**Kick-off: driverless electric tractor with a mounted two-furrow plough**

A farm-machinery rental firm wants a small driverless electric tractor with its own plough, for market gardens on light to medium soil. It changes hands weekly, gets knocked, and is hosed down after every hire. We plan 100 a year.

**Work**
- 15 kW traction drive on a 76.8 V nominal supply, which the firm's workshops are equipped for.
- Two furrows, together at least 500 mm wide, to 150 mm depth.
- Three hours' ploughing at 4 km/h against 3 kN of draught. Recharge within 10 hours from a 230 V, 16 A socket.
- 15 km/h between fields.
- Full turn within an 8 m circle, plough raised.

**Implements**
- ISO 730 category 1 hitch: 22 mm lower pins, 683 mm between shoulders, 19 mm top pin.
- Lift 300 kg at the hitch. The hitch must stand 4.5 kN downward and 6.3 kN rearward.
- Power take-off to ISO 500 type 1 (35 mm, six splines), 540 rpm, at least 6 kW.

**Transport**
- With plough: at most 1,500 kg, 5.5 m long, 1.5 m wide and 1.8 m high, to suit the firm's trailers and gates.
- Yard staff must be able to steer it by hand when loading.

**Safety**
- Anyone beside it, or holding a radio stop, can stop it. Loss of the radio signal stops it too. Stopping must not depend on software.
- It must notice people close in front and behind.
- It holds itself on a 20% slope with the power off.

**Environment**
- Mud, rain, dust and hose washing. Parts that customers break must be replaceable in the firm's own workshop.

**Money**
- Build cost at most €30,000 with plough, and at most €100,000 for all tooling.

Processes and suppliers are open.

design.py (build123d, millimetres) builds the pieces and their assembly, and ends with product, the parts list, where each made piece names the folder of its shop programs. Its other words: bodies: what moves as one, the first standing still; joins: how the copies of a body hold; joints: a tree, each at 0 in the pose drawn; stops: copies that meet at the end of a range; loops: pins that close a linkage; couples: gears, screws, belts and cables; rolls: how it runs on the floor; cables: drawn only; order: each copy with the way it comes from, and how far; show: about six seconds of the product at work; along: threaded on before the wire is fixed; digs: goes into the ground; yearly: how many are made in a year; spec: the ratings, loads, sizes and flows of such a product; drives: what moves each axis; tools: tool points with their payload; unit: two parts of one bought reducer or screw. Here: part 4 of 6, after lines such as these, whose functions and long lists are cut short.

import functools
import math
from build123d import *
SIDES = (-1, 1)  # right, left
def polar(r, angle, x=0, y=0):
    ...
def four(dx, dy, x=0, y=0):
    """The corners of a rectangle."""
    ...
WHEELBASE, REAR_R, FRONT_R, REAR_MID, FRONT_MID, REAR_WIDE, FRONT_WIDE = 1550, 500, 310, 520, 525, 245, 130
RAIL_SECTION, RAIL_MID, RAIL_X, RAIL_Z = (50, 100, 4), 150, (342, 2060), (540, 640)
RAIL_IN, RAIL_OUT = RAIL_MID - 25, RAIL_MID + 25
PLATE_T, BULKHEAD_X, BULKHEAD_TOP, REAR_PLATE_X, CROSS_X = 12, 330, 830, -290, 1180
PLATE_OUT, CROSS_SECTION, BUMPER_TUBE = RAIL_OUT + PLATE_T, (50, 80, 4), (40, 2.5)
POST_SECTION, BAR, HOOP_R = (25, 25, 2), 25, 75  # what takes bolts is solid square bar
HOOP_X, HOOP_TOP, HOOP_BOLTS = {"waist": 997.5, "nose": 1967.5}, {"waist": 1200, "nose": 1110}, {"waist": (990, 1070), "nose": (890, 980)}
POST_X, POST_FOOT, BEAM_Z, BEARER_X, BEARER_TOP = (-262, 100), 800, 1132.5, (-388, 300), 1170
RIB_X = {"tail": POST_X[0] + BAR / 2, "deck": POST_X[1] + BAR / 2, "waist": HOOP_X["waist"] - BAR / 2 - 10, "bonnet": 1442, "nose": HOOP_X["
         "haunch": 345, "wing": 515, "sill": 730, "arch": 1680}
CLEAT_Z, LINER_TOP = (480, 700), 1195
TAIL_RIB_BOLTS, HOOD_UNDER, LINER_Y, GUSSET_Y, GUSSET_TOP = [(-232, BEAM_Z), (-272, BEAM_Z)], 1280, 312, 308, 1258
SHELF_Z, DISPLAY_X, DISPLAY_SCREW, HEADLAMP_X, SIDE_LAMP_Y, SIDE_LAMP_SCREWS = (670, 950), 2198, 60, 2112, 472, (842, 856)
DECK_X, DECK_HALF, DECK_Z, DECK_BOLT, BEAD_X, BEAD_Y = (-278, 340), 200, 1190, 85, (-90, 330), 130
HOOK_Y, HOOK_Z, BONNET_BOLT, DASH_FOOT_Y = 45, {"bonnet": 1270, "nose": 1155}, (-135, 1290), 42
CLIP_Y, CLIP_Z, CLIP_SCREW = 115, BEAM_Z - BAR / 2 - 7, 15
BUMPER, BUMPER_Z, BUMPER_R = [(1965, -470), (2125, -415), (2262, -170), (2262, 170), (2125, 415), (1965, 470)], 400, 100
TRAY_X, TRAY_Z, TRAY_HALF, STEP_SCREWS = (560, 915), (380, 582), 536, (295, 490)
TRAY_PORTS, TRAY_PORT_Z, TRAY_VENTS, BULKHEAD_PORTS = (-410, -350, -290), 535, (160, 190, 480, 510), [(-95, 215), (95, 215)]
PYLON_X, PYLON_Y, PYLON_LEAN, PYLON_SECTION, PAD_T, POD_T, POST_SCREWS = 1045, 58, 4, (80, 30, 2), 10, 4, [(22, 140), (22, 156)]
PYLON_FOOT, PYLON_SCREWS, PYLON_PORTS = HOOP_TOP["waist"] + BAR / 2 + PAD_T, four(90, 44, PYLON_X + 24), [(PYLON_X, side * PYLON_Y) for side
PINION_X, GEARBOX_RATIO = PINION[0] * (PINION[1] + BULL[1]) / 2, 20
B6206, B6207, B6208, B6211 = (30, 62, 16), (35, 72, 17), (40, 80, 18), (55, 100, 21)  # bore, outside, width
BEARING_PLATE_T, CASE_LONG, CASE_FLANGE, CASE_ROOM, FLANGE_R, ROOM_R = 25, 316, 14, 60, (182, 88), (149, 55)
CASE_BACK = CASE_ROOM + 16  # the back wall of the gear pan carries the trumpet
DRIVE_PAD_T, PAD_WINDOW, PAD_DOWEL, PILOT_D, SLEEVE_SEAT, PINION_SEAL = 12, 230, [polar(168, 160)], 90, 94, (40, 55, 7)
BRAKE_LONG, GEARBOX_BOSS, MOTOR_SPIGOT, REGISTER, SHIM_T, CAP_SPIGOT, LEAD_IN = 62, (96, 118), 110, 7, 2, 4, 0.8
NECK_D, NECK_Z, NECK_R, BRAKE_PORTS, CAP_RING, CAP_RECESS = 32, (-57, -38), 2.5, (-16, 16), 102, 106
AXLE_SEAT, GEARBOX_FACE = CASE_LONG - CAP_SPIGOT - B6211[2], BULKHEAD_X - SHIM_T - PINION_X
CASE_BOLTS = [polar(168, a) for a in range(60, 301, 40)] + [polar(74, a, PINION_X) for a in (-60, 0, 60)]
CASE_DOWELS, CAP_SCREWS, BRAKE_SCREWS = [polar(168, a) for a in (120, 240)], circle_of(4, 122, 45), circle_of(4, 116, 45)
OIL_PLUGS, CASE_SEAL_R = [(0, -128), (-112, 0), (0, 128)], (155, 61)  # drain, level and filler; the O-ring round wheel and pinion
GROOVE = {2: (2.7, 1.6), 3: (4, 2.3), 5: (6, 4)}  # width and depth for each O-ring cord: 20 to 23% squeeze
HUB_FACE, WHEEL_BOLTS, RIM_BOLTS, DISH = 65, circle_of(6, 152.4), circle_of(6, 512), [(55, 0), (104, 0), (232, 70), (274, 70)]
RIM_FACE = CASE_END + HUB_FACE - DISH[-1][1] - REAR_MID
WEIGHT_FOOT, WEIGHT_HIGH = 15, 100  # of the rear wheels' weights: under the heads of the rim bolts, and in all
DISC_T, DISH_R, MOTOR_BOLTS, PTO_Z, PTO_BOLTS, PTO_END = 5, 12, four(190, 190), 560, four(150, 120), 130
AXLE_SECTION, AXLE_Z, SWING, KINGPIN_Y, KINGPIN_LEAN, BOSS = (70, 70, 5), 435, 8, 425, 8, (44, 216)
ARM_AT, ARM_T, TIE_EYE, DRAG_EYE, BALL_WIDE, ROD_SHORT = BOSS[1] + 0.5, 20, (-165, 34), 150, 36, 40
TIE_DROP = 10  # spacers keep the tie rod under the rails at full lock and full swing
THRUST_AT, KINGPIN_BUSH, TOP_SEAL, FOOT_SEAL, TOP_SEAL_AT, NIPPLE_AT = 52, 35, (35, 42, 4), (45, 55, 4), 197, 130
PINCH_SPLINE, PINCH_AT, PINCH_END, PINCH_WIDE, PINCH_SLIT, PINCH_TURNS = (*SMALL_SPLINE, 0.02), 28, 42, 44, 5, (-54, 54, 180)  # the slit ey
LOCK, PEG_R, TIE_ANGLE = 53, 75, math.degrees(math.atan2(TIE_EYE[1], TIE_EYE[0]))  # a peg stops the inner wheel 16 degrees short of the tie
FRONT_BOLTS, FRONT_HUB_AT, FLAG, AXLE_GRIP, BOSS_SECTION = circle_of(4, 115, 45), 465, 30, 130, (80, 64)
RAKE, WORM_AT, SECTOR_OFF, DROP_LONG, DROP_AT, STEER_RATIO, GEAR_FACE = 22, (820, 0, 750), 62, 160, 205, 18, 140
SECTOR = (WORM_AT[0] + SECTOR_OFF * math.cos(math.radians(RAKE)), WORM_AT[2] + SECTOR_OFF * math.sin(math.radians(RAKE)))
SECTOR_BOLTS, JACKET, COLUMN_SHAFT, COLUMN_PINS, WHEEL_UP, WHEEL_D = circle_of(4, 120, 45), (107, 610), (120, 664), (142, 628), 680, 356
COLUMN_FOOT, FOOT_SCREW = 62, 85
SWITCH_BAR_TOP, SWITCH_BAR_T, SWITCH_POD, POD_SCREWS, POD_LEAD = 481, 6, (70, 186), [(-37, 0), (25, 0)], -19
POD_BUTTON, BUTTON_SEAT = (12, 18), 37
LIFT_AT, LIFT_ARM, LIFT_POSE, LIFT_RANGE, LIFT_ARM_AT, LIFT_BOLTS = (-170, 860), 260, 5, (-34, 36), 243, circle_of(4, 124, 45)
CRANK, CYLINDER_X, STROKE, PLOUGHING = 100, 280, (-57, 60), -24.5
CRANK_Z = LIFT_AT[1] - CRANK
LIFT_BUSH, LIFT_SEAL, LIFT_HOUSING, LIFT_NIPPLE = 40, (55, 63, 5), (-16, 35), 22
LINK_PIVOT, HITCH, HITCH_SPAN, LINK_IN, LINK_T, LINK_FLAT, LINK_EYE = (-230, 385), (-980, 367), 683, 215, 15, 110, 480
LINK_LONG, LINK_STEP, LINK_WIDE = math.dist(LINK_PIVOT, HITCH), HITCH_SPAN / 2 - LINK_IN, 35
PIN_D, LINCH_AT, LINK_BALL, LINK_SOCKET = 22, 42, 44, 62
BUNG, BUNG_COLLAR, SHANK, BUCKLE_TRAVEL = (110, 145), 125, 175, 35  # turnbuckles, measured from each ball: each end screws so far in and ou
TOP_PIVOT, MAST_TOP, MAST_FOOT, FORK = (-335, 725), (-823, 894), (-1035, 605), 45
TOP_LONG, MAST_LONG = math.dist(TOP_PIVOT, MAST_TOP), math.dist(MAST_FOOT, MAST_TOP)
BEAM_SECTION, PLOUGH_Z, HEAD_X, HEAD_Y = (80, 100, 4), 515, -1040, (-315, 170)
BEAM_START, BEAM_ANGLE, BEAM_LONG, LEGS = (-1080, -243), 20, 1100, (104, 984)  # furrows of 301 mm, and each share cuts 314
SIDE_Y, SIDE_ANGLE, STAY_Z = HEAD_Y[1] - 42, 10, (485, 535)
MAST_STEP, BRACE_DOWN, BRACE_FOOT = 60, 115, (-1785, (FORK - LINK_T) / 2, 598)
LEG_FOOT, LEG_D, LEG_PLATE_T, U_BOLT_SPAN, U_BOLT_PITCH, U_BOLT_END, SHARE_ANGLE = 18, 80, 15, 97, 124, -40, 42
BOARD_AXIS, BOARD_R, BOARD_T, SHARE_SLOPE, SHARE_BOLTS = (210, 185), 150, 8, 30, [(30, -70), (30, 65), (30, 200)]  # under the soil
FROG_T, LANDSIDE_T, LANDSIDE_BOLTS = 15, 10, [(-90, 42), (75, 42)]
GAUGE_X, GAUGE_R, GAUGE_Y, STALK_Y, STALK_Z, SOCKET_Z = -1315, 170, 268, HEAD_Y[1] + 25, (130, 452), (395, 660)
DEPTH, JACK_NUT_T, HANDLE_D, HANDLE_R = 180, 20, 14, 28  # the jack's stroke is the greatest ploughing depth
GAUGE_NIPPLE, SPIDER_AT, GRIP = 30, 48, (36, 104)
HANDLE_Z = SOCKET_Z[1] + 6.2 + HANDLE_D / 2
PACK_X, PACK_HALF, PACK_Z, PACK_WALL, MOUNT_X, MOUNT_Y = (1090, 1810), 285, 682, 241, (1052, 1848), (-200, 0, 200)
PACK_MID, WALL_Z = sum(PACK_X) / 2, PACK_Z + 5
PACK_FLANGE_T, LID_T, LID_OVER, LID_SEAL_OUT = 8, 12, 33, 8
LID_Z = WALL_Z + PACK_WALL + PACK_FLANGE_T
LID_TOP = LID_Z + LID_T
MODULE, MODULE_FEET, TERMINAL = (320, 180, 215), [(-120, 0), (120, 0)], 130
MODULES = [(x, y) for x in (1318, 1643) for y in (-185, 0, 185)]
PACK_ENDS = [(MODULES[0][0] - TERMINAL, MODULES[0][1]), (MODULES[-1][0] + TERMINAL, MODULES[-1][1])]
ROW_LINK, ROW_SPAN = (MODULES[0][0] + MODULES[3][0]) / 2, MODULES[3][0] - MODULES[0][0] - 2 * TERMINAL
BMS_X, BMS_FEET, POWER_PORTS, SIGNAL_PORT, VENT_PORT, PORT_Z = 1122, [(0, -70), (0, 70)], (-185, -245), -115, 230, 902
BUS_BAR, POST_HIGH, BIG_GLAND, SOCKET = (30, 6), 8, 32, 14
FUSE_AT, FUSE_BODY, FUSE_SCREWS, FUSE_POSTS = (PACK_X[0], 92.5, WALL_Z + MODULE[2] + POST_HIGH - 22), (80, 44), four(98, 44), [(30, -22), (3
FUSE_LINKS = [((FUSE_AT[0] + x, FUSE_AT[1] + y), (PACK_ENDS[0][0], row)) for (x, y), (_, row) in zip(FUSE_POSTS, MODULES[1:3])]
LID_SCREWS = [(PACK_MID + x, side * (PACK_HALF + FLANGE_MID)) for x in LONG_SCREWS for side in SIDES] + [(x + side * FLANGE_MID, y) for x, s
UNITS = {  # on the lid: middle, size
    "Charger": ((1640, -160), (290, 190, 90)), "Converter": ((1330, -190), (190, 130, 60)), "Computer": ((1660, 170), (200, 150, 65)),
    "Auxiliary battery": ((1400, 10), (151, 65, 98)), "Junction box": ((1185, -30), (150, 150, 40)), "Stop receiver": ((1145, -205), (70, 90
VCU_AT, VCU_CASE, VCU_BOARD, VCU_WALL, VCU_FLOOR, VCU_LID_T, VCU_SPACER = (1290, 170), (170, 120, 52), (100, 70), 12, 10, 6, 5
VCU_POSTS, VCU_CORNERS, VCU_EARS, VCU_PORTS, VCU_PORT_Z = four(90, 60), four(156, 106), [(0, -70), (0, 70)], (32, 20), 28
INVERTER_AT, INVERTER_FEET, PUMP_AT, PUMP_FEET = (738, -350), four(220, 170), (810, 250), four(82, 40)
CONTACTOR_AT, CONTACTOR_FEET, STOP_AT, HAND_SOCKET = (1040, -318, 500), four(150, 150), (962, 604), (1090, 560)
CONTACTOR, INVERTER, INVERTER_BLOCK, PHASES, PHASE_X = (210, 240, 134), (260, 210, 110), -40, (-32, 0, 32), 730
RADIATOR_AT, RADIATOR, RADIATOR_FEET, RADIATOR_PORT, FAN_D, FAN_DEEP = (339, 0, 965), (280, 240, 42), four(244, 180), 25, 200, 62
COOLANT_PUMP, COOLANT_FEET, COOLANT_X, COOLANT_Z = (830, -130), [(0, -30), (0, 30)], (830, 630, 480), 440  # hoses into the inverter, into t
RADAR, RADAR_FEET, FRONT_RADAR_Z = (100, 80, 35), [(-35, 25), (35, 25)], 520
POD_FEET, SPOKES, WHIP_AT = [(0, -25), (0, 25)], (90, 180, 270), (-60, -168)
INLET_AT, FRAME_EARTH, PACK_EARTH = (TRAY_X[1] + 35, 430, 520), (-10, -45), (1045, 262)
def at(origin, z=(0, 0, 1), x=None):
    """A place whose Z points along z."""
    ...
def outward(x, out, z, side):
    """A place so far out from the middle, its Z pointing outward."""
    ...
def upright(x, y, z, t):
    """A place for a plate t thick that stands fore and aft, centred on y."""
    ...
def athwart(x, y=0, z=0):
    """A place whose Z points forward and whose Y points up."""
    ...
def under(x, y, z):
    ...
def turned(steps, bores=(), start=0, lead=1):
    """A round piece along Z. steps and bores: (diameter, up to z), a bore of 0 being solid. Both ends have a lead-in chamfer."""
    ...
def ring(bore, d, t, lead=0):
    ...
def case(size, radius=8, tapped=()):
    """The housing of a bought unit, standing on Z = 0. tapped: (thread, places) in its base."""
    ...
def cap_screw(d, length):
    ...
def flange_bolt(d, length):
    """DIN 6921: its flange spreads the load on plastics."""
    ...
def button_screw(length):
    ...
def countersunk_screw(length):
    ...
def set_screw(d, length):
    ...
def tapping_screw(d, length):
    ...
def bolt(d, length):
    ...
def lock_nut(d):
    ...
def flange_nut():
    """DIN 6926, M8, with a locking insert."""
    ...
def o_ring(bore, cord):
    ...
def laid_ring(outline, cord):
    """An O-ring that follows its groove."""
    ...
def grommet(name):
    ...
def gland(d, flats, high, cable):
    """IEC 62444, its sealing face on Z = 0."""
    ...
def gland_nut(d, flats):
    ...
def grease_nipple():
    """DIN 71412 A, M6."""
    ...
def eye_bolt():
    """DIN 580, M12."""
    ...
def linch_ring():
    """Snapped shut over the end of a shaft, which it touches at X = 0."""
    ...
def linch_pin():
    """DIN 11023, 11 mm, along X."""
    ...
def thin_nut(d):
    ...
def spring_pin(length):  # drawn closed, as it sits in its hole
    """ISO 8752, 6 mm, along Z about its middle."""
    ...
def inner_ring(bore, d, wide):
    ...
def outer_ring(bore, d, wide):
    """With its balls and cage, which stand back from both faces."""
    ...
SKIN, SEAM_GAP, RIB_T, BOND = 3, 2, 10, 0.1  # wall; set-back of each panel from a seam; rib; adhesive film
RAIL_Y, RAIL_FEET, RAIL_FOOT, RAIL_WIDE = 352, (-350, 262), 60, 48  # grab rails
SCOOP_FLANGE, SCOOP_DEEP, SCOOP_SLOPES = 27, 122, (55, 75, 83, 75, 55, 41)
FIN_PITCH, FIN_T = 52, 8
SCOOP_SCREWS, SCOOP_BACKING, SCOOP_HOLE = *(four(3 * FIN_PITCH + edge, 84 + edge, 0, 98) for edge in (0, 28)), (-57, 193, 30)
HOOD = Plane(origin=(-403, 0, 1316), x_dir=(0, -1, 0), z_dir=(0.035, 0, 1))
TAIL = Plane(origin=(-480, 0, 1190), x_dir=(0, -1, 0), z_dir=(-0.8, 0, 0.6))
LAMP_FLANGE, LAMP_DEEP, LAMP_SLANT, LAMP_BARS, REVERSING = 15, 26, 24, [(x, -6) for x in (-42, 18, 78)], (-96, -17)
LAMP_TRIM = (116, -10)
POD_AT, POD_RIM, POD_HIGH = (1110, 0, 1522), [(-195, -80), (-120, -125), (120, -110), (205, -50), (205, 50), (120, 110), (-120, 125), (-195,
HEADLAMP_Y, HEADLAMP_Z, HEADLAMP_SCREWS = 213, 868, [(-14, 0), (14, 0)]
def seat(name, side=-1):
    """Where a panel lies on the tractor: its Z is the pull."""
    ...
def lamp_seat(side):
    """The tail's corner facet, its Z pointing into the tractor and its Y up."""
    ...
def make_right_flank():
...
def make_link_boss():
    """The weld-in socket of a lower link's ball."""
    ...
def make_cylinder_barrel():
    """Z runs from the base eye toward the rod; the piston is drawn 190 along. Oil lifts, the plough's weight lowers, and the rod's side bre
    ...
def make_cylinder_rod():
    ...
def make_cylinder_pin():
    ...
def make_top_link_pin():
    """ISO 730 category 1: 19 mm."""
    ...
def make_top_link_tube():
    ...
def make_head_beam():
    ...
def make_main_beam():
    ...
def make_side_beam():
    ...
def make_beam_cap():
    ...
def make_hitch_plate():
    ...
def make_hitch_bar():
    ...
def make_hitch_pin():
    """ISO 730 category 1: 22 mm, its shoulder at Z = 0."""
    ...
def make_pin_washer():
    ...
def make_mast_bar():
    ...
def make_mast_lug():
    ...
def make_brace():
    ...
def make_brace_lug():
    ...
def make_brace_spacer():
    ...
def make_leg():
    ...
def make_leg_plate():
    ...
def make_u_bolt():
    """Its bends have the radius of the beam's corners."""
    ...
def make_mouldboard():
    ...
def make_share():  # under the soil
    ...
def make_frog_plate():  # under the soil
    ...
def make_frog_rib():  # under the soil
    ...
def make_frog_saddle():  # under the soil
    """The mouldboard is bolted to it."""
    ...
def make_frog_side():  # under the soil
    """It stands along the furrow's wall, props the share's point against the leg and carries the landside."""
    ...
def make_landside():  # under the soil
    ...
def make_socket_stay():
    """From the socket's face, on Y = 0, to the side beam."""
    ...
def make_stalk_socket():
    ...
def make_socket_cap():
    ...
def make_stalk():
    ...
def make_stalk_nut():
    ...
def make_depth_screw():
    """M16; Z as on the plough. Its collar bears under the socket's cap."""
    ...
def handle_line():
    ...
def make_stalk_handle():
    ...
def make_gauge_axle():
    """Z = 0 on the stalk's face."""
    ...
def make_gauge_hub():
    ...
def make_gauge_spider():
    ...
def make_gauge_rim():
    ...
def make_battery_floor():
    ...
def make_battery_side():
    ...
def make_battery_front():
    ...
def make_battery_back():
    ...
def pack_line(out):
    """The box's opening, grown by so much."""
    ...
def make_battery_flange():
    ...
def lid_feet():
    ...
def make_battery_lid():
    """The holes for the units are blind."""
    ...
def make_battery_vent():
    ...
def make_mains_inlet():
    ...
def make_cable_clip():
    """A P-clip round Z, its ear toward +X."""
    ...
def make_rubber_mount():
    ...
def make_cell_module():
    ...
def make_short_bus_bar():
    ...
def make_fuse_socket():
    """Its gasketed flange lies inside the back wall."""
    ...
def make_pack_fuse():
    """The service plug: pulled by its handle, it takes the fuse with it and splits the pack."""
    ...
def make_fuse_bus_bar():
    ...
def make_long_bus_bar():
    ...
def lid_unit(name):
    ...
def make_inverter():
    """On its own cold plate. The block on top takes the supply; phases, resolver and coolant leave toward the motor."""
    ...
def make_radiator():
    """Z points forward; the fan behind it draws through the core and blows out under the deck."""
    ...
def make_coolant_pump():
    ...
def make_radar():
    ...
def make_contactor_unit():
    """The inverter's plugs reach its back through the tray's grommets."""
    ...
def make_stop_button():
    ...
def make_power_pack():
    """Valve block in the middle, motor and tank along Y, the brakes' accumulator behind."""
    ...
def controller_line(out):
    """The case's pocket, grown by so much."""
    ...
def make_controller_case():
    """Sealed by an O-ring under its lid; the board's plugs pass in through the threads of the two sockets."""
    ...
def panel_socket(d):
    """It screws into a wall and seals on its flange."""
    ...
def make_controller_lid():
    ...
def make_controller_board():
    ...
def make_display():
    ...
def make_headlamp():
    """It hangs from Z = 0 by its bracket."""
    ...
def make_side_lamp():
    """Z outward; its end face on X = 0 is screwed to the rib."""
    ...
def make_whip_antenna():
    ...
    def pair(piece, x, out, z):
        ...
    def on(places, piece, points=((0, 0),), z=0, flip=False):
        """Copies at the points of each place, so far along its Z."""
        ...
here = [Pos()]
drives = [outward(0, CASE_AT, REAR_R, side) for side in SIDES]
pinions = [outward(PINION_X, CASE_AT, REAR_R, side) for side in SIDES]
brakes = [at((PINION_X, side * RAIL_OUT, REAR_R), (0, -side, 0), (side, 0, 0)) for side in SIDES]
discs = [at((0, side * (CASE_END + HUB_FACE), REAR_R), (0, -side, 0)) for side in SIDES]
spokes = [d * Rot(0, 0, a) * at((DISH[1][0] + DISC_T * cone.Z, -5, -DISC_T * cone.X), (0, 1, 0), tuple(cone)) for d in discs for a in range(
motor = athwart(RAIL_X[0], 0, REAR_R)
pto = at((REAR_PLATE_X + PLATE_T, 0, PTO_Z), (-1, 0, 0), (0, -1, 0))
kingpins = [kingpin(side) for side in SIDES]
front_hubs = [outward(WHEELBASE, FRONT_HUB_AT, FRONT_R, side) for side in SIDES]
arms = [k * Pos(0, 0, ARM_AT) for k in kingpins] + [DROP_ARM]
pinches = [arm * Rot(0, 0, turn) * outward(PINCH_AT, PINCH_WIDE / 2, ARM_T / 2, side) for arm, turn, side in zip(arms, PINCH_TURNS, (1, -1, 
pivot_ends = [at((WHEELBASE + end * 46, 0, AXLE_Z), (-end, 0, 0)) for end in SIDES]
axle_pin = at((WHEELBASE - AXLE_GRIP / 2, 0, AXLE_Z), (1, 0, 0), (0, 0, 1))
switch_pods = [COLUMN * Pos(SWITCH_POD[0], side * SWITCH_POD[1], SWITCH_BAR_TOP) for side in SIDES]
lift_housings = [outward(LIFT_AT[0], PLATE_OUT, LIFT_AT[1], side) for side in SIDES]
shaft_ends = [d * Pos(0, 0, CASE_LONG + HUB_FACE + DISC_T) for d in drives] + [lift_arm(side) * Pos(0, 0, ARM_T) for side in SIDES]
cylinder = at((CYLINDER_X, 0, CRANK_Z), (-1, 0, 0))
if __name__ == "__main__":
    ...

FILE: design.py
    cylinder_pins = [outward(CYLINDER_X, -30.5, CRANK_Z, 1), towards((LIFT_AT[0], CRANK_Z), LIFT_AT, -30.5, 1)]
    top_pins = [towards(a, b, -FORK / 2 - PLATE_T, 1) for a, b in ((TOP_PIVOT, (0, TOP_PIVOT[1])), (MAST_TOP, MAST_FOOT))]
    link_pins = [outward(x, out, z, side) for (x, z), out in ((LINK_PIVOT, LINK_IN), (HITCH, HITCH_SPAN / 2)) for side in SIDES]
    link_eyes = [lower_link(side) * end for side in SIDES for end in (Pos(), Pos(LINK_LONG, 0, LINK_STEP))]
    linch_pins = [p * Pos(PIN_D / 2, 0, LINCH_AT) * Rot(0, 0, 180) for p in link_pins]
    legs, bodies = [leg_top(along) for along in LEGS], [plough_body(along) for along in LEGS]
    landsides = [upright(body.position.X, body.position.Y + LEG_D / 2 + FROG_T + LANDSIDE_T / 2, 0, LANDSIDE_T) for body in bodies]
    main_beam = at((*BEAM_START, PLOUGH_Z), (*polar(1, 180 - BEAM_ANGLE), 0), (*polar(1, 90 - BEAM_ANGLE), 0))
    foot_bolts = [mast_bar(side) * Pos(MAST_LONG, 0, MAST_STEP + PLATE_T / 2) for side in SIDES]
    brace_bolts = [outward(BRACE_FOOT[0], BRACE_FOOT[1] + LINK_T / 2 + PLATE_T, BRACE_FOOT[2], 1), mast_bar(-1) * Pos(BRACE_DOWN, 0, PLATE_T / 2)]
    gauge, jack = outward(GAUGE_X, STALK_Y + 20, GAUGE_R, 1), Pos(GAUGE_X, STALK_Y)
    nipples = [*(k * athwart(BOSS_SECTION[0] / 2, 0, NIPPLE_AT) for k in kingpins), *(h * at((-42, 0, LIFT_NIPPLE), (-1, 0, 0)) for h in lift_housings), axle_pin * Pos(0, 0, AXLE_GRIP + 3),
               athwart(GAUGE_X + 22.5, GAUGE_Y - 35 + GAUGE_NIPPLE, GAUGE_R)]
    modules = [Pos(x, y, WALL_Z) for x, y in MODULES]
    terminals = [Pos(0, 0, WALL_Z + MODULE[2] + POST_HIGH)]
    mounts = [(x, y) for x in MOUNT_X for y in MOUNT_Y]
    ports = [at((PACK_X[0] - 3, y, PORT_Z), (-1, 0, 0)) for y in (*POWER_PORTS, SIGNAL_PORT, VENT_PORT)]
    inlet = upright(INLET_AT[0], INLET_AT[1] - 2.5, INLET_AT[2], 5)
    earths = [inlet * Pos(*FRAME_EARTH, 5), Pos(*PACK_EARTH, WALL_Z)]
    controller = Pos(*VCU_AT, LID_TOP)
    inverter, pump = Pos(*INVERTER_AT, TRAY_Z[0] + 3), Pos(*PUMP_AT, TRAY_Z[0] + 3)
    coolant_pump, radiator, fuse = Pos(*COOLANT_PUMP, TRAY_Z[0] + 3), athwart(*RADIATOR_AT), athwart(*FUSE_AT)
    radars = [athwart(RAIL_X[1] + 6, 0, FRONT_RADAR_Z), at((POST_X[0] - BAR / 2, 0, BEAM_Z - RADAR_FEET[0][1]), (-1, 0, 0), (0, -1, 0))]
    lamp_housings = [lamp_seat(side) * Pos(0, 0, -SKIN) for side in SIDES]
    lamp_studs = [h * Pos(side * x, y, LAMP_DEEP + SKIN) for h, side in zip(lamp_housings, SIDES) for x, y in (*LAMP_BARS, REVERSING)]
    pod, pylon_posts = Pos(POD_AT), [Pos(PYLON_X, side * PYLON_Y, PYLON_FOOT + 6) * Rot(0, PYLON_LEAN, 0) for side in SIDES]
    rib_bolts = [athwart(RIB_X[name] + RIB_T, side * y, z) for name in ("tail", "deck") for side in SIDES for y, z in TAIL_RIB_BOLTS] + [
        athwart(HOOP_X[name] + BAR / 2 + RIB_T * (name == "nose"), side * RAIL_MID, z) for name in HOOP_X for side in SIDES for z in HOOP_BOLTS[name]]
    bonnet_bolts = [athwart(RIB_X["waist"] + 2 * RIB_T, -side * BONNET_BOLT[0], BONNET_BOLT[1]) for side in SIDES]
    deck_bolts = [(POST_X[1], side * DECK_BOLT) for side in SIDES]

    assembly = Compound(children=[
        *on([athwart(RAIL_X[0], side * RAIL_MID, sum(RAIL_Z) / 2) for side in SIDES], make_frame_rail()),  # Frame rail
        outward(CROSS_X, -RAIL_IN, sum(RAIL_Z) / 2, 1) * make_cross_member(),  # Cross member-1
        *on([upright(0, side * (RAIL_OUT + PLATE_T / 2), 0, PLATE_T) for side in SIDES], make_side_plate()),  # Side plate
        *pair(make_drive_pad(), 0, PLATE_OUT, REAR_R),  # Drive pad
        athwart(BULKHEAD_X, 0, REAR_R) * make_bulkhead(),  # Bulkhead-1
        Pos(RAIL_X[0], 0, CRANK_Z - 7) * make_bulkhead_rib(),  # Bulkhead rib-1
        athwart(REAR_PLATE_X, 0, PTO_Z) * make_rear_plate(),  # Rear plate-1
        athwart(RAIL_X[1]) * make_front_plate(),  # Front plate-1
        *on([upright(0, side * 110, BUMPER_Z, 10) for side in SIDES], make_bumper_stay()),  # Bumper stay
        Pos(0, 0, BUMPER_Z) * make_bumper(),  # Bumper-1
        *on([athwart(WHEELBASE + x, 0, AXLE_Z) for x in (-65, 50)], make_cradle_plate()),  # Cradle plate
        *on([athwart(WHEELBASE - PLATE_T / 2, side * RAIL_MID, STOP_Z) for side in SIDES], make_swing_stop()),  # Swing stop
        *on([upright(CYLINDER_X, side * 23, CRANK_Z, 15) for side in SIDES], make_cylinder_lug()),  # Cylinder lug
        *on([upright(TOP_PIVOT[0], side * (FORK + PLATE_T) / 2, TOP_PIVOT[1], PLATE_T) for side in SIDES], make_top_link_lug()),  # Top link lug
        outward(LINK_PIVOT[0], 0, LINK_PIVOT[1], 1) * make_link_bar(),  # Link bar-1
        athwart(HOOP_X["waist"]) * make_waist_hoop(),  # Waist hoop-1
        athwart(HOOP_X["nose"]) * make_nose_hoop(),  # Nose hoop-1
        *on(here, make_deck_post(), [(x, side * (RAIL_OUT - BAR / 2)) for x in POST_X for side in SIDES], POST_FOOT),  # Deck post
        *on([outward(x, -RAIL_Y - BAR / 2, BEAM_Z, 1) for x in POST_X], make_deck_beam()),  # Deck beam
        *on([athwart(BEARER_X[0], side * RAIL_Y, BEARER_TOP - BAR / 2) for side in SIDES], make_rail_bearer()),  # Rail bearer
        Pos() * make_belly_tray(),  # Belly tray-1
        inlet * make_inlet_bracket(),  # Inlet bracket-1
        Pos() * make_contactor_shelf(),  # Contactor shelf-1
        *on(here, make_battery_bearer(), [(x, 0) for x in MOUNT_X], RAIL_Z[1]),  # Battery bearer
        upright(SECTOR[0], GEAR_FACE + 5, SECTOR[1], 10) * make_steering_bracket(),  # Steering bracket-1
        Pos(0, 0, PYLON_FOOT - PAD_T) * make_pylon_pad(),  # Pylon pad-1
        *on(here, grommet("Pylon"), PYLON_PORTS, PYLON_FOOT - PAD_T),  # Pylon grommet
        *on([athwart(BULKHEAD_X, 0, REAR_R)], grommet("Bulkhead"), BULKHEAD_PORTS),  # Bulkhead grommet
        *on([athwart(TRAY_X[1] - 3, y, TRAY_PORT_Z) for y in TRAY_PORTS], grommet("Tray")),  # Tray grommet
        *on([at((x, side * CLIP_Y, CLIP_Z), (side, 0, 0), (0, side, 0)) for x in POST_X for side in SIDES], make_cable_clip()),  # Cable clip
        *on(here, cap_screw(5, 10), [(x, side * (CLIP_Y + CLIP_SCREW)) for x in POST_X for side in SIDES], CLIP_Z + 5, True),  # Clip screw

        motor * make_traction_stator(),  # Traction stator-1
        motor * make_traction_rotor(),  # Traction rotor-1
        *on([motor], cap_screw(12, 50), MOTOR_BOLTS, 16),  # Motor screw
        Pos(PINION_X, 0, REAR_R) * make_gearbox_case(),  # Gearbox case-1
        athwart(BULKHEAD_X - SHIM_T, 0, REAR_R) * make_gearbox_shim(),  # Gearbox shim-1
        athwart(PINION_X, 0, REAR_R) * make_gearbox_input(),  # Gearbox input-1
        *pair(make_gearbox_output(), PINION_X, 0, REAR_R),  # Gearbox output
        *on(brakes, make_brake_body()),  # Brake body
        *on(brakes, make_brake_hub()),  # Brake hub
        *on(brakes, cap_screw(8, 30), BRAKE_SCREWS, -PLATE_T, True),  # Brake screw
        *on(drives, make_bearing_plate(), z=-BEARING_PLATE_T),  # Bearing plate
        *on(drives, laid_ring(case_seal_line(), 3), z=-GROOVE[3][1] / 2),  # Case seal
        *on(pinions, make_pilot_sleeve()),  # Pilot sleeve
        *on(pinions, lip_seal(*PINION_SEAL), z=-B6208[2] - 3 - PINION_SEAL[2]),  # Pinion seal
        *on(pinions, inner_ring(*B6207), z=CASE_ROOM + 2),  # Pinion inner ring
        *on(pinions, outer_ring(*B6207), z=CASE_ROOM + 2),  # Pinion outer ring
        *on(pinions, make_pinion_shaft()),  # Pinion shaft
        *on(drives + pinions, inner_ring(*B6208), z=-B6208[2]),  # Gear inner ring
        *on(drives + pinions, outer_ring(*B6208), z=-B6208[2]),  # Gear outer ring
        *on(drives, make_gear_collar()),  # Gear collar
        *on(drives, make_bull_gear()),  # Bull gear
        *on(drives, make_wheel_shaft()),  # Wheel shaft
        *on(drives, make_drive_case()),  # Drive case
        *on(drives, turned([(8, 24)], lead=0.8), CASE_DOWELS, -14),  # Case dowel
        *on(drives, turned([(8, 24)], lead=0.8), PAD_DOWEL, -BEARING_PLATE_T - 11),  # Pad dowel
        *on(drives, cap_screw(10, 50), CASE_BOLTS, CASE_FLANGE),  # Case screw
        *on(drives, set_screw(16, 10), OIL_PLUGS, CASE_BACK),  # Oil plug
        *on(drives, inner_ring(*B6211), z=AXLE_SEAT),  # Axle inner ring
        *on(drives, outer_ring(*B6211), z=AXLE_SEAT),  # Axle outer ring
        *on(drives, o_ring(CAP_RING, 2), z=CASE_LONG - GROOVE[2][1] / 2),  # Cap O-ring
        *on(drives, o_ring(57, 2), z=CASE_LONG - CAP_SPIGOT + GROOVE[2][1] / 2),  # Hub O-ring
        *on(drives, make_seal_cap(), z=CASE_LONG),  # Seal cap
        *on(drives, lip_seal(75, 95, 10), z=CASE_LONG + 4),  # Hub seal
        *on(drives, cap_screw(8, 30), CAP_SCREWS, CASE_LONG + 14),  # Cap screw
        *on(drives, make_rear_hub(), z=CASE_LONG),  # Rear hub
        *on(shaft_ends, make_shaft_washer()),  # Shaft washer
        *on(shaft_ends, bolt(16, 35), z=8),  # Shaft bolt
        *on(discs, make_wheel_disc()),  # Wheel disc
        *on(spokes, make_wheel_spoke()),  # Wheel spoke
        *on(discs, bolt(14, 20), WHEEL_BOLTS, -DISC_T, True),  # Wheel bolt
        *pair(make_wheel_weight(), 0, REAR_MID + RIM_FACE + DISC_T, REAR_R),  # Wheel weight
        *on(discs, bolt(12, 35), RIM_BOLTS, DISH[-1][1] - DISC_T - WEIGHT_FOOT, True),  # Rim bolt
        *pair(make_rear_rim(), 0, REAR_MID, REAR_R),  # Rear rim
        *on([upright(0, side * REAR_MID, REAR_R, 0) for side in SIDES], make_rear_tyre()),  # Rear tyre
        pto * make_pto_motor(),  # PTO motor-1
        pto * make_pto_stub(),  # PTO stub-1
        pto * Pos(0, 0, PLATE_T) * make_pto_guard(),  # PTO guard-1
        *[pto * Pos(x, y, PLATE_T + 3 * (y > 0)) * bolt(12, 35) for x, y in PTO_BOLTS],  # PTO bolt

        at((WHEELBASE, -BEAM_HALF, AXLE_Z), (0, 1, 0), (0, 0, 1)) * make_axle_beam(),  # Axle beam-1
        athwart(WHEELBASE - 46, 0, AXLE_Z) * make_pivot_sleeve(),  # Pivot sleeve-1
        *on(pivot_ends, make_flanged_bush()),  # Flanged bush
        *on(pivot_ends, make_pivot_seal()),  # Pivot seal
        axle_pin * make_axle_pin(),  # Axle pin-1

        *on(kingpins, make_kingpin_boss(), z=BOSS[0]),  # Kingpin boss
        *on([k * at((polar(PEG_R, TIE_ANGLE - LOCK)[0] + 9 + PLATE_T * (side > 0), 0, 0), (-side, 0, 0), (0, -side, 0)) for k, side in zip(kingpins, SIDES)], make_steering_stop()),  # Steering stop
        *on([k * Pos(0, 0, z) for k in kingpins for z in (THRUST_AT + 13, TOP_SEAL_AT - 1 - KINGPIN_BUSH)], make_kingpin_bush()),  # Kingpin bush
        *on(kingpins, lip_seal(*TOP_SEAL), z=TOP_SEAL_AT),  # Kingpin seal
        *on(kingpins, lip_seal(*FOOT_SEAL), z=BOSS[0] + 5, flip=True),  # Thrust seal
        *on(kingpins, ring(35, 52, 6), z=THRUST_AT),  # Thrust shaft ring
        *on(kingpins, ring(37, 52, 6), z=THRUST_AT + 6),  # Thrust housing ring
        *on(kingpins, make_kingpin()),  # Kingpin
        *on([at(kingpin(side).position, (0, side, 0), (0, 0, 1)) for side in SIDES], make_spindle()),  # Spindle
        *on(front_hubs, make_front_hub()),  # Front hub
        *on(front_hubs, inner_ring(*B6207)),  # Spindle inner ring
        *on(front_hubs, outer_ring(*B6207)),  # Spindle outer ring
        *on(front_hubs, inner_ring(*B6206), z=80),  # Tip inner ring
        *on(front_hubs, outer_ring(*B6206), z=80),  # Tip outer ring
        *on(front_hubs, ring(21, 37, 3), z=96),  # Spindle washer
        *on(front_hubs, lock_nut(20), z=99),  # Spindle nut
        *on(front_hubs, make_hub_cap(), z=104),  # Hub cap
        *pair(make_front_rim(), WHEELBASE, FRONT_MID, FRONT_R),  # Front rim
        *pair(make_front_tyre(), WHEELBASE, FRONT_MID, FRONT_R),  # Front tyre
        *on(front_hubs, bolt(12, 20), FRONT_BOLTS, 98),  # Front wheel bolt
        arms[0] * make_right_steering_arm(),  # Right steering arm-1
        arms[1] * make_left_steering_arm(),  # Left steering arm-1
        arms[2] * make_drop_arm(),  # Drop arm-1
        *on(arms, make_arm_washer(), z=ARM_T),  # Arm washer
        *on(arms, bolt(10, 20), z=ARM_T + 5),  # Arm bolt
        *on(pinches, bolt(10, 60)),  # Pinch bolt
        *on(pinches, lock_nut(10), z=-PINCH_WIDE, flip=True),  # Pinch nut
        *[arm * under(*polar(PEG_R, -side * TIE_ANGLE), 0) * cap_screw(12, 20) for arm, side in zip(arms, SIDES)],  # Stop peg
        *on(BALLS[:4], make_rod_ball()),  # Rod ball
        *on(TIE_BALLS, make_tie_spacer(), z=-BALL_WIDE / 2 - TIE_DROP),  # Tie spacer
        *on(TIE_BALLS, bolt(16, 90), z=BALL_WIDE / 2),  # Tie bolt
        *on(BALLS[2:], bolt(16, 80), z=BALL_WIDE / 2),  # Ball bolt
        *[ball * under(0, 0, -BALL_WIDE / 2 - t) * lock_nut(16) for ball, t in zip(BALLS, BALL_PLATES)],  # Ball nut
        *on(ROD_ENDS[:4], make_rod_end()),  # Rod end
        *on(ROD_ENDS[:4], thin_nut(16), z=64),  # Rod nut
        ROD_ENDS[0] * make_tie_rod(),  # Tie rod-1
        ROD_ENDS[2] * make_drag_link(),  # Drag link-1
        COLUMN * make_steering_gear(),  # Steering gear-1
        COLUMN * make_steering_worm(),  # Steering worm-1
        DROP_ARM * Pos(0, 0, -DROP_AT) * make_sector_shaft(),  # Sector shaft-1
        *on([outward(SECTOR[0], GEAR_FACE + 10, SECTOR[1], 1)], cap_screw(10, 30), SECTOR_BOLTS),  # Steering gear screw
        COLUMN * make_column_shaft(),  # Column shaft-1
        *[COLUMN * Pos(0, 0, z) * CROSS_PIN * spring_pin(32) for z in COLUMN_PINS],  # Column pin
        COLUMN * make_column_jacket(),  # Column jacket-1
        COLUMN * make_column_foot(),  # Column foot-1
        *on([COLUMN * outward(0, 43.9 / 2 + 10, FOOT_SCREW, side) for side in SIDES], set_screw(8, 10)),  # Jacket screw
        COLUMN * Pos(0, 0, JACKET[1]) * make_column_bush(),  # Column bush-1
        COLUMN * Pos(0, 0, WHEEL_UP) * make_steering_wheel(),  # Steering wheel-1
        COLUMN * Pos(0, 0, WHEEL_UP) * make_wheel_trim(),  # Wheel trim-1
        COLUMN * Pos(0, 0, SWITCH_BAR_TOP - SWITCH_BAR_T) * make_switch_bar(),  # Switch bar-1
        *on(switch_pods, grommet("Switch"), [(POD_LEAD, 0)], -SWITCH_BAR_T),  # Switch grommet
        switch_pods[0] * make_right_switch_pod(),  # Right switch pod-1
        switch_pods[1] * make_left_switch_pod(),  # Left switch pod-1
        *[p * Pos(POD_BUTTON[0], -side * POD_BUTTON[1], BUTTON_SEAT) * turned([(19, 0), (24, 8), (16, 10)], start=-20) for p, side in zip(switch_pods, SIDES)],  # Pod button
        *on(switch_pods, make_key_bank(), [(-28, 0)], 26),  # Key bank
        *on(switch_pods, tapping_screw(4.2, 19), POD_SCREWS, -SWITCH_BAR_T, True),  # Switch pod screw

        lift_arm(1) * Pos(0, 0, -LIFT_ARM_AT) * make_lift_shaft(),  # Lift shaft-1
        *on([towards(LIFT_AT, (LIFT_AT[0], 0), side * 15.5, side) for side in SIDES], make_lift_crank()),  # Lift crank
        *on(lift_housings, make_lift_housing()),  # Lift housing
        *on(lift_housings, make_lift_bush()),  # Lift bush
        *on([h * Pos(0, 0, LIFT_HOUSING[0] + LIFT_SEAL[2]) * end for h in lift_housings for end in (under(0, 0, 0), Pos(0, 0, LIFT_BUSH))], lip_seal(*LIFT_SEAL)),  # Lift seal
        *on(lift_housings, cap_screw(12, 25), LIFT_BOLTS, 12),  # Lift housing screw
        *on(lift_housings, make_lift_collar(), z=LIFT_HOUSING[1] + 0.4),  # Lift collar
        *on([lift_arm(side) for side in SIDES], make_lift_arm()),  # Lift arm
        *on(ROD_ENDS[4::2], make_lift_rod()),  # Lift rod
        *on(ROD_ENDS[4:], ball_end(32, 48, 18)),  # Lift rod end
        *on(BALLS[4:], link_ball(32, 16.1, BALL_WIDE, 22)),  # Lift rod ball
        cylinder * make_cylinder_barrel(),  # Cylinder barrel-1
        cylinder * make_cylinder_rod(),  # Cylinder rod-1
        *on(cylinder_pins, make_cylinder_pin()),  # Cylinder pin
        *on([lower_link(side) for side in SIDES], make_lower_link()),  # Lower link
        *on(link_eyes, make_link_boss()),  # Link boss
        *on(link_eyes, link_ball(LINK_BALL, 22.4, LINK_WIDE, 28)),  # Link ball
        *on([eye for eyes in CHAIN_EYES for eye in eyes], eye_bolt()),  # Chain eye
        gauge * Pos(0, 0, 88.6) * make_pin_washer(),  # Pin washer-1
        *on(linch_pins, linch_pin()),  # Linch pin
        *on(linch_pins, linch_ring()),  # Linch ring
        gauge * Pos(0, 0, 95.8) * CROSS_PIN * spring_pin(40),  # Gauge spring pin-1
        TOP_ENDS[0] * make_top_link_tube(),  # Top link tube-1
        *on(TOP_ENDS, ball_end(38, 56, 22)),  # Top link end
        *on([outward(x, 0, z, 1) for x, z in (TOP_PIVOT, MAST_TOP)], link_ball(38, 19.3, FORK - 1, 26)),  # Top link ball
        *on(BUCKLE_ENDS[::2], make_tube_bung()),  # Right-hand bung
        *on(BUCKLE_ENDS[1::2], make_tube_bung()),  # Left-hand bung
        *on(BUCKLE_ENDS[:4:2], thin_nut(20), z=BUNG[0] - 10),  # Lift rod nut
        TOP_ENDS[0] * Pos(0, 0, BUNG[0] - 10) * thin_nut(20),  # Top link nut-1
        *on(top_pins, make_top_link_pin()),  # Top link pin
        *on([axle_pin, *cylinder_pins, *top_pins], make_pin_flag(), z=-5),  # Pin flag
        *on([axle_pin, *cylinder_pins, *top_pins], bolt(8, 16), [(FLAG, 0)], -5, True),  # Flag bolt

        outward(HEAD_X, HEAD_Y[0], PLOUGH_Z, 1) * make_head_beam(),  # Head beam-1
        main_beam * make_main_beam(),  # Main beam-1
        main_beam * Pos(0, 0, BEAM_LONG) * make_beam_cap(),  # Beam cap-1
        at((BEAM_START[0], SIDE_Y, PLOUGH_Z), (*polar(1, 180 + SIDE_ANGLE), 0), (0, 1, 0)) * make_side_beam(),  # Side beam-1
        *on([upright(HITCH[0], y + side * PLATE_T / 2, HITCH[1], PLATE_T) for y, side in zip(HEAD_Y, SIDES)], make_hitch_plate()),  # Hitch plate
        outward(HITCH[0], 10 - HITCH_SPAN / 2, HITCH[1], 1) * make_hitch_bar(),  # Hitch bar-1
        *on(link_pins[2:], make_hitch_pin()),  # Hitch pin
        *on([towards(MAST_FOOT, (MAST_FOOT[0], 0), side * (FORK / 2 + MAST_STEP - PLATE_T), side) for side in SIDES], make_mast_lug()),  # Mast lug
        *on([mast_bar(side) for side in SIDES], make_mast_bar()),  # Mast bar
        towards(BRACE_TOP, BRACE_FOOT[::2], FORK / 2 - LINK_T, 1) * make_brace(),  # Brace-1
        towards(BRACE_FOOT[::2], (BRACE_FOOT[0], 0), BRACE_FOOT[1] + LINK_T / 2, 1) * make_brace_lug(),  # Brace lug-1
        outward(BRACE_TOP[0], -FORK / 2, BRACE_TOP[1], 1) * make_brace_spacer(),  # Brace spacer-1
        *on(foot_bolts + brace_bolts[:1], bolt(16, 50)),  # Mast bolt
        brace_bolts[1] * bolt(16, 90),  # Brace bolt-1
        *[p * under(0, 0, -grip) * lock_nut(16) for p, grip in zip(foot_bolts + brace_bolts, (2 * PLATE_T, 2 * PLATE_T, PLATE_T + LINK_T, FORK + 2 * PLATE_T))],  # Mast nut
        *on(legs, make_leg_plate(), z=-LEG_PLATE_T),  # Leg plate
        *on([leg * athwart(side * U_BOLT_PITCH / 2) for leg in legs for side in SIDES], make_u_bolt()),  # U bolt
        *on(legs, lock_nut(16), four(U_BOLT_PITCH, U_BOLT_SPAN), -LEG_PLATE_T, True),  # Leg nut
        *on(bodies, make_leg(), z=LEG_FOOT),  # Leg
        *on(bodies, make_mouldboard()),  # Mouldboard
        *on([body * upright(0, 0, 0, FROG_T) for body in bodies], make_frog_rib()),  # Frog rib
        *on([body * SHARE for body in bodies], make_frog_plate(), z=-20),  # Frog plate
        *on([body * SHARE for body in bodies], make_share(), z=-10),  # Share
        *on([body * SHARE for body in bodies], countersunk_screw(20), SHARE_BOLTS),  # Share screw
        *on(bodies, make_frog_saddle()),  # Frog saddle
        *on([body * place for body in bodies for place in BOARD_SEATS], countersunk_screw(20)),  # Mouldboard screw
        *on(landsides, make_frog_side(), z=LANDSIDE_T),  # Frog side
        *on(landsides, make_landside()),  # Landside
        *on(landsides, countersunk_screw(25), LANDSIDE_BOLTS, flip=True),  # Landside screw
        *on([Pos(GAUGE_X, HEAD_Y[1], z) for z in STAY_Z], make_socket_stay()),  # Socket stay
        jack * Pos(0, 0, SOCKET_Z[0]) * make_stalk_socket(),  # Stalk socket-1
        jack * Pos(0, 0, SOCKET_Z[1]) * make_socket_cap(),  # Socket cap-1
        jack * Pos(0, 0, STALK_Z[0]) * make_stalk(),  # Stalk-1
        jack * Pos(0, 0, STALK_Z[1]) * make_stalk_nut(),  # Stalk nut-1
        jack * make_depth_screw(),  # Depth screw-1
        jack * Pos(0, 0, STALK_Z[1] - 3) * CROSS_PIN * spring_pin(28),  # Depth stop pin-1
        upright(GAUGE_X, STALK_Y, HANDLE_Z, 0) * make_stalk_handle(),  # Stalk handle-1
        Pos(GAUGE_X + handle_line()[-1][0], STALK_Y, HANDLE_Z) * turned([(24, GRIP[1])], [(HANDLE_D - 0.4, handle_line()[-1][1]), (0, GRIP[1])], GRIP[0], 2),  # Handle grip-1
        gauge * make_gauge_axle(),  # Gauge axle-1
        outward(GAUGE_X, GAUGE_Y - 35, GAUGE_R, 1) * make_gauge_hub(),  # Gauge hub-1
        *on([outward(GAUGE_X, GAUGE_Y + y, GAUGE_R, 1) for y in (-35, 10)], ring(25, 32.05, 25, 0.5)),  # Gauge bush
        outward(GAUGE_X, GAUGE_Y - 35 + SPIDER_AT, GAUGE_R, 1) * make_gauge_spider(),  # Gauge spider-1
        outward(GAUGE_X, GAUGE_Y - 35, GAUGE_R, 1) * make_gauge_rim(),  # Gauge rim-1
        *on(nipples, grease_nipple()),  # Grease nipple

        *on(here, make_rubber_mount(), mounts, RAIL_Z[1] + PLATE_T),  # Rubber mount
        *on(here, bolt(12, 20), mounts, WALL_Z),  # Mount bolt
        Pos(0, 0, PACK_Z) * make_battery_floor(),  # Battery floor-1
        *on([upright(PACK_MID, side * (PACK_HALF + 1.5), 0, 3) for side in SIDES], make_battery_side()),  # Battery side
        athwart(PACK_X[1]) * make_battery_front(),  # Battery front-1
        athwart(PACK_X[0] - 3) * make_battery_back(),  # Battery back-1
        Pos(0, 0, LID_Z - PACK_FLANGE_T) * make_battery_flange(),  # Battery flange-1
        *on(ports[:2], gland(BIG_GLAND, 36, 28, 22)),  # Power gland
        ports[2] * gland(12, 15, 18, 6),  # Signal gland-1
        ports[3] * make_battery_vent(),  # Battery vent-1
        inlet * under(0, 0, 0) * make_mains_inlet(),  # Mains inlet-1
        *on([ports[k] * Pos(0, 0, -7) for k in (0, 1, 3)] + [inlet * Pos(0, 0, 5)], gland_nut(BIG_GLAND, 36)),  # Large gland nut
        ports[2] * Pos(0, 0, -7) * gland_nut(12, 15),  # Small gland nut-1
        *on(earths, ring(5.3, 16, 2)),  # Earth lug
        *on(earths, cap_screw(5, 8), z=2),  # Earth screw
        *on(modules, make_cell_module()),  # Cell module
        *on(here, flange_bolt(8, 20), [(x + a, y) for x, y in MODULES for a, _ in MODULE_FEET] + [(BMS_X, y) for _, y in BMS_FEET], PACK_Z, True),  # Module bolt
        Pos(BMS_X, 0, WALL_Z) * case((44, 200, 150), 4, (8, BMS_FEET)),  # Battery manager-1
        *on(terminals, make_short_bus_bar(), [(ROW_LINK, y) for _, y in MODULES[:3]]),  # Short bus bar
        fuse * make_fuse_socket(),  # Fuse socket-1
        fuse * make_pack_fuse(),  # Pack fuse-1
        *on([fuse], button_screw(12), FUSE_SCREWS, -3, True),  # Fuse screw
        *on([terminals[0] * at((Vector(a) + Vector(b)) / 2, x=tuple(Vector(b) - Vector(a))) for a, b in FUSE_LINKS], make_fuse_bus_bar()),  # Fuse bus bar
        terminals[0] * Pos(PACK_ENDS[1][0], PACK_ENDS[0][1] / 2) * Rot(0, 0, 90) * make_long_bus_bar(),  # Long bus bar-1
        *on(terminals, ring(8.4, *BUS_BAR), PACK_ENDS),  # Cable lug
        *on(terminals, bolt(8, 16), [(x + side * TERMINAL, y) for x, y in MODULES for side in SIDES] + [post for post, _ in FUSE_LINKS], BUS_BAR[1]),  # Terminal bolt
        Pos(0, 0, LID_Z + GROOVE[5][1] / 2) * laid_ring(pack_line(LID_SEAL_OUT - 0.5), 5),  # Lid seal-1
        Pos(0, 0, LID_Z) * make_battery_lid(),  # Battery lid-1
        *on(here, cap_screw(6, 20), LID_SCREWS, LID_TOP),  # Lid screw
        Pos(*UNITS["Charger"][0], LID_TOP) * lid_unit("Charger"),  # Charger-1
        Pos(*UNITS["Converter"][0], LID_TOP) * lid_unit("Converter"),  # Converter-1
        Pos(*UNITS["Computer"][0], LID_TOP) * lid_unit("Computer"),  # Computer-1
        Pos(*UNITS["Auxiliary battery"][0], LID_TOP) * lid_unit("Auxiliary battery"),  # Auxiliary battery-1
        Pos(*UNITS["Junction box"][0], LID_TOP) * lid_unit("Junction box"),  # Junction box-1
        Pos(*UNITS["Stop receiver"][0], LID_TOP) * lid_unit("Stop receiver"),  # Stop receiver-1
        *on(here, cap_screw(5, 10), lid_feet(), LID_TOP + 4),  # Unit screw
        controller * make_controller_case(),  # Controller case-1
        controller * at((-VCU_CASE[0] / 2, 0, VCU_PORT_Z), (-1, 0, 0)) * panel_socket(VCU_PORTS[0]),  # Loom socket-1
        controller * athwart(VCU_CASE[0] / 2, 0, VCU_PORT_Z) * panel_socket(VCU_PORTS[1]),  # Data socket-1
        *on([controller], ring(3.2, 6, VCU_SPACER), VCU_POSTS, VCU_FLOOR),  # Board spacer
        controller * Pos(0, 0, VCU_FLOOR + VCU_SPACER) * make_controller_board(),  # Controller board-1
        *on([controller], cap_screw(3, 12), VCU_POSTS, VCU_FLOOR + VCU_SPACER + 1.6),  # Board screw
        controller * Pos(0, 0, VCU_CASE[2] - GROOVE[3][1] / 2) * laid_ring(controller_line(5), 3),  # Controller seal-1
        controller * Pos(0, 0, VCU_CASE[2]) * make_controller_lid(),  # Controller lid-1
        *[controller * Pos(x, y, z) * cap_screw(5, 16) for places, z in ((VCU_CORNERS, VCU_CASE[2] + VCU_LID_T), (VCU_EARS, VCU_FLOOR)) for x, y in places],  # Controller screw
        inverter * make_inverter(),  # Inverter-1
        coolant_pump * make_coolant_pump(),  # Coolant pump-1
        radiator * Pos(0, 0, -6) * make_radiator_plate(),  # Radiator plate-1
        radiator * make_radiator(),  # Radiator-1
        *on([radiator], bolt(8, 20), RADIATOR_FEET, -6, True),  # Radiator bolt
        pump * make_power_pack(),  # Power pack-1
        Pos(CONTACTOR_AT) * make_contactor_unit(),  # Contactor unit-1
        *[p * under(x, y, -t) * bolt(8, 20) for p, feet, t in ((inverter, INVERTER_FEET, 3), (pump, PUMP_FEET, 3), (Pos(CONTACTOR_AT), CONTACTOR_FEET, 5), (coolant_pump, COOLANT_FEET, 3)) for x, y in feet],  # Tray bolt
        *on([outward(STOP_AT[0], out, STOP_AT[1], side) for out, side in zip((CONTACTOR[1] / 2 - CONTACTOR_AT[1], INLET_AT[1]), SIDES)], make_stop_button()),  # Stop button
        outward(STOP_AT[0], INLET_AT[1] - 9, STOP_AT[1], 1) * gland_nut(22, 27),  # Button nut-1
        *on(radars, make_radar()),  # Radar
        *on(radars[:1], bolt(8, 20), RADAR_FEET, -6, True),  # Front radar bolt
        *on(radars[1:], cap_screw(8, 40), RADAR_FEET, -BAR, True),  # Rear radar screw

        *on([Pos(sum(TRAY_X) / 2, 0, 0) * Rot(0, 0, 90 - 90 * side) for side in SIDES], make_step_cover()),  # Step cover
        *on(here, turned([(8.7, 0), (11, 4)], [(6, 4)], -0.9, 0), step_screws(), TRAY_Z[1] - 3, True),  # Step nut
        *on(here, button_screw(12), step_screws(), TRAY_Z[1] + 3),  # Step screw
        Pos(0, 0, DECK_Z) * make_deck_plate(),  # Deck plate-1
        *on([athwart(BEAD_X[0], side * BEAD_Y, DECK_Z) for side in SIDES], make_deck_bead()),  # Deck bead
        *on(here, make_deck_spacer(), deck_bolts, BEAM_Z + BAR / 2),  # Deck spacer
        *on(here, bolt(8, 80), deck_bolts, DECK_Z),  # Deck bolt
        *[p * lock_nut(8) for p in [under(x, y, BEAM_Z - BAR / 2) for x, y in deck_bolts] + [under(*WHIP_AT, DECK_Z - 3)]],  # Deck nut
        Pos(*WHIP_AT, DECK_Z) * make_whip_antenna(),  # Whip antenna-1
        *on(half_ribs("tail"), make_tail_rib()),  # Tail rib
        *on(half_ribs("deck"), make_deck_rib()),  # Deck rib
        *on(half_ribs("waist"), make_waist_rib()),  # Waist rib
        *on(half_ribs("bonnet"), make_bonnet_rib()),  # Bonnet rib
        *on(half_ribs("nose"), make_nose_rib()),  # Nose rib
        *on(half_ribs("haunch"), make_haunch_rib()),  # Haunch rib
        *on(half_ribs("wing"), make_wing_rib()),  # Wing rib
        *on(half_ribs("sill"), make_sill_rib()),  # Sill rib
        *on(half_ribs("arch"), make_arch_rib()),  # Arch rib
        *on([Pos(0, 0, CLEAT_Z[1]), under(0, 0, CLEAT_Z[1] + RIB_T)], make_upper_cleat()),  # Upper cleat
        *on([Pos(0, 0, CLEAT_Z[0]), under(0, 0, CLEAT_Z[0] + RIB_T)], make_lower_cleat()),  # Lower cleat
        *on(seam_cleats("rear"), make_rear_cleat()),  # Rear cleat
        *on(seam_cleats("wing"), make_wing_cleat()),  # Wing cleat
        *on(seam_cleats("cowl"), make_cowl_cleat()),  # Cowl cleat
        athwart(RIB_X["bonnet"] - RIB_T) * make_rib_splice(),  # Rib splice-1
        *on([upright(0, side * HOOK_Y, 0, RIB_T) for side in SIDES], make_rear_hook()),  # Rear hook
        *on([upright(0, side * HOOK_Y, 0, RIB_T) for side in SIDES], make_front_hook()),  # Front hook
        *on(half_ribs("waist", RIB_T), make_bonnet_lug()),  # Bonnet lug
        *on(half_ribs("waist", -RIB_T), make_dash_lug()),  # Dash lug
        *on([COLUMN * upright(0, side * DASH_FOOT_Y, 0, RIB_T) for side in SIDES], make_dash_foot()),  # Dash foot
        *on([Pos(0, 0, SHELF_Z[0]), under(0, 0, SHELF_Z[0] + RIB_T)], make_display_shelf()),  # Display shelf
        *on([Pos(0, 0, SHELF_Z[1]), under(0, 0, SHELF_Z[1] + RIB_T)], make_lamp_shelf()),  # Lamp shelf
        *on([upright(0, side * GUSSET_Y, 0, RIB_T) for side in SIDES], make_tail_gusset()),  # Tail gusset
        *on([upright(0, side * LINER_Y, 0, SKIN) for side in SIDES], make_arch_liner()),  # Arch liner
        *on(rib_bolts, flange_bolt(8, 45)),  # Rib bolt
        *on(rib_bolts, flange_nut(), z=-RIB_T - BAR, flip=True),  # Rib nut
        *on(bonnet_bolts, flange_bolt(8, 45)),  # Bonnet bolt
        *on(bonnet_bolts, flange_nut(), z=-3 * RIB_T, flip=True),  # Bonnet nut
        seat("flank").location * make_right_flank(),  # Right flank-1
        seat("flank", 1).location * make_left_flank(),  # Left flank-1
        seat("band").location * make_right_band(),  # Right band-1
        seat("band", 1).location * make_left_band(),  # Left band-1
        seat("cheek").location * make_right_cheek(),  # Right cheek-1
        seat("cheek", 1).location * make_left_cheek(),  # Left cheek-1
        seat("front arch").location * make_right_front_arch(),  # Right front arch-1
        seat("front arch", 1).location * make_left_front_arch(),  # Left front arch-1
        seat("rear arch").location * make_right_rear_arch(),  # Right rear arch-1

        seat("rear arch", 1).location * make_left_rear_arch(),  # Left rear arch-1
        seat("deck wing").location * make_right_deck_wing(),  # Right deck wing-1
        seat("deck wing", 1).location * make_left_deck_wing(),  # Left deck wing-1
        seat("bonnet").location * make_bonnet(),  # Bonnet-1
        seat("nose").location * make_nose(),  # Nose-1
        seat("nose").location * make_light_guide(),  # Light guide-1
        seat("dash").location * make_dash(),  # Dash-1
        TAIL.location * make_tail_panel(),  # Tail panel-1
        HOOD.location * make_tail_hood(),  # Tail hood-1
        SCOOP * make_scoop(),  # Scoop-1
        SCOOP * SCOOP_FLOOR * Pos(0, 0, SKIN) * make_scoop_backing(),  # Scoop backing-1
        *on([SCOOP * SCOOP_FLOOR], button_screw(12), SCOOP_SCREWS, flip=True),  # Scoop screw
        *on([SCOOP * at((k * FIN_PITCH + FIN_T / 2, SCOOP_FLANGE, 0), (-1, 0, 0), (0, *polar(1, SCOOP_SLOPES[-1]))) for k in range(-2, 3)], make_scoop_fin()),  # Scoop fin
        lamp_housings[0] * make_right_lamp_housing(),  # Right lamp housing-1
        lamp_housings[1] * make_left_lamp_housing(),  # Left lamp housing-1
        *on([h * Pos(side * x, y, LAMP_DEEP) * Rot(0, 180, side * LAMP_SLANT) for h, side in zip(lamp_housings, SIDES) for x, y in LAMP_BARS], make_tail_light_bar()),  # Tail light bar
        *on([h * under(side * REVERSING[0], REVERSING[1], LAMP_DEEP) * Rot(0, 0, 90 + side * 80) for h, side in zip(lamp_housings, SIDES)], make_reversing_lamp()),  # Reversing lamp
        *on([h * Pos(side * LAMP_TRIM[0], LAMP_TRIM[1], LAMP_DEEP) * Rot(0, 180, side * LAMP_SLANT) * athwart(-RIB_T / 2) for h, side in zip(lamp_housings, SIDES)], make_lamp_trim()),  # Lamp trim
        *on(lamp_studs, ring(10.5, 20, 0.5), z=0.1),  # Lamp washer
        *on(lamp_studs, thin_nut(10), z=0.6),  # Lamp nut
        Pos(DISPLAY_X, 0, SHELF_Z[0] + RIB_T) * make_display(),  # Display-1
        *on(here, flange_bolt(6, 20), [(DISPLAY_X, side * DISPLAY_SCREW) for side in SIDES], SHELF_Z[0], True),  # Display screw
        *on(here, make_headlamp(), [(HEADLAMP_X, side * HEADLAMP_Y) for side in SIDES], SHELF_Z[1]),  # Headlamp
        *on(here, flange_bolt(6, 20), [(HEADLAMP_X + x, side * HEADLAMP_Y) for side in SIDES for x, _ in HEADLAMP_SCREWS], SHELF_Z[1] + RIB_T),  # Headlamp screw
        *pair(make_side_lamp(), RIB_X["bonnet"] + RIB_T, SIDE_LAMP_Y, sum(SIDE_LAMP_SCREWS) / 2),  # Side lamp
        *on([athwart(RIB_X["bonnet"])], flange_bolt(6, 20), [(side * SIDE_LAMP_Y, z) for side in SIDES for z in SIDE_LAMP_SCREWS], flip=True),  # Side lamp screw
        *on(here, make_grab_rail(), [(0, side * RAIL_Y) for side in SIDES]),  # Grab rail
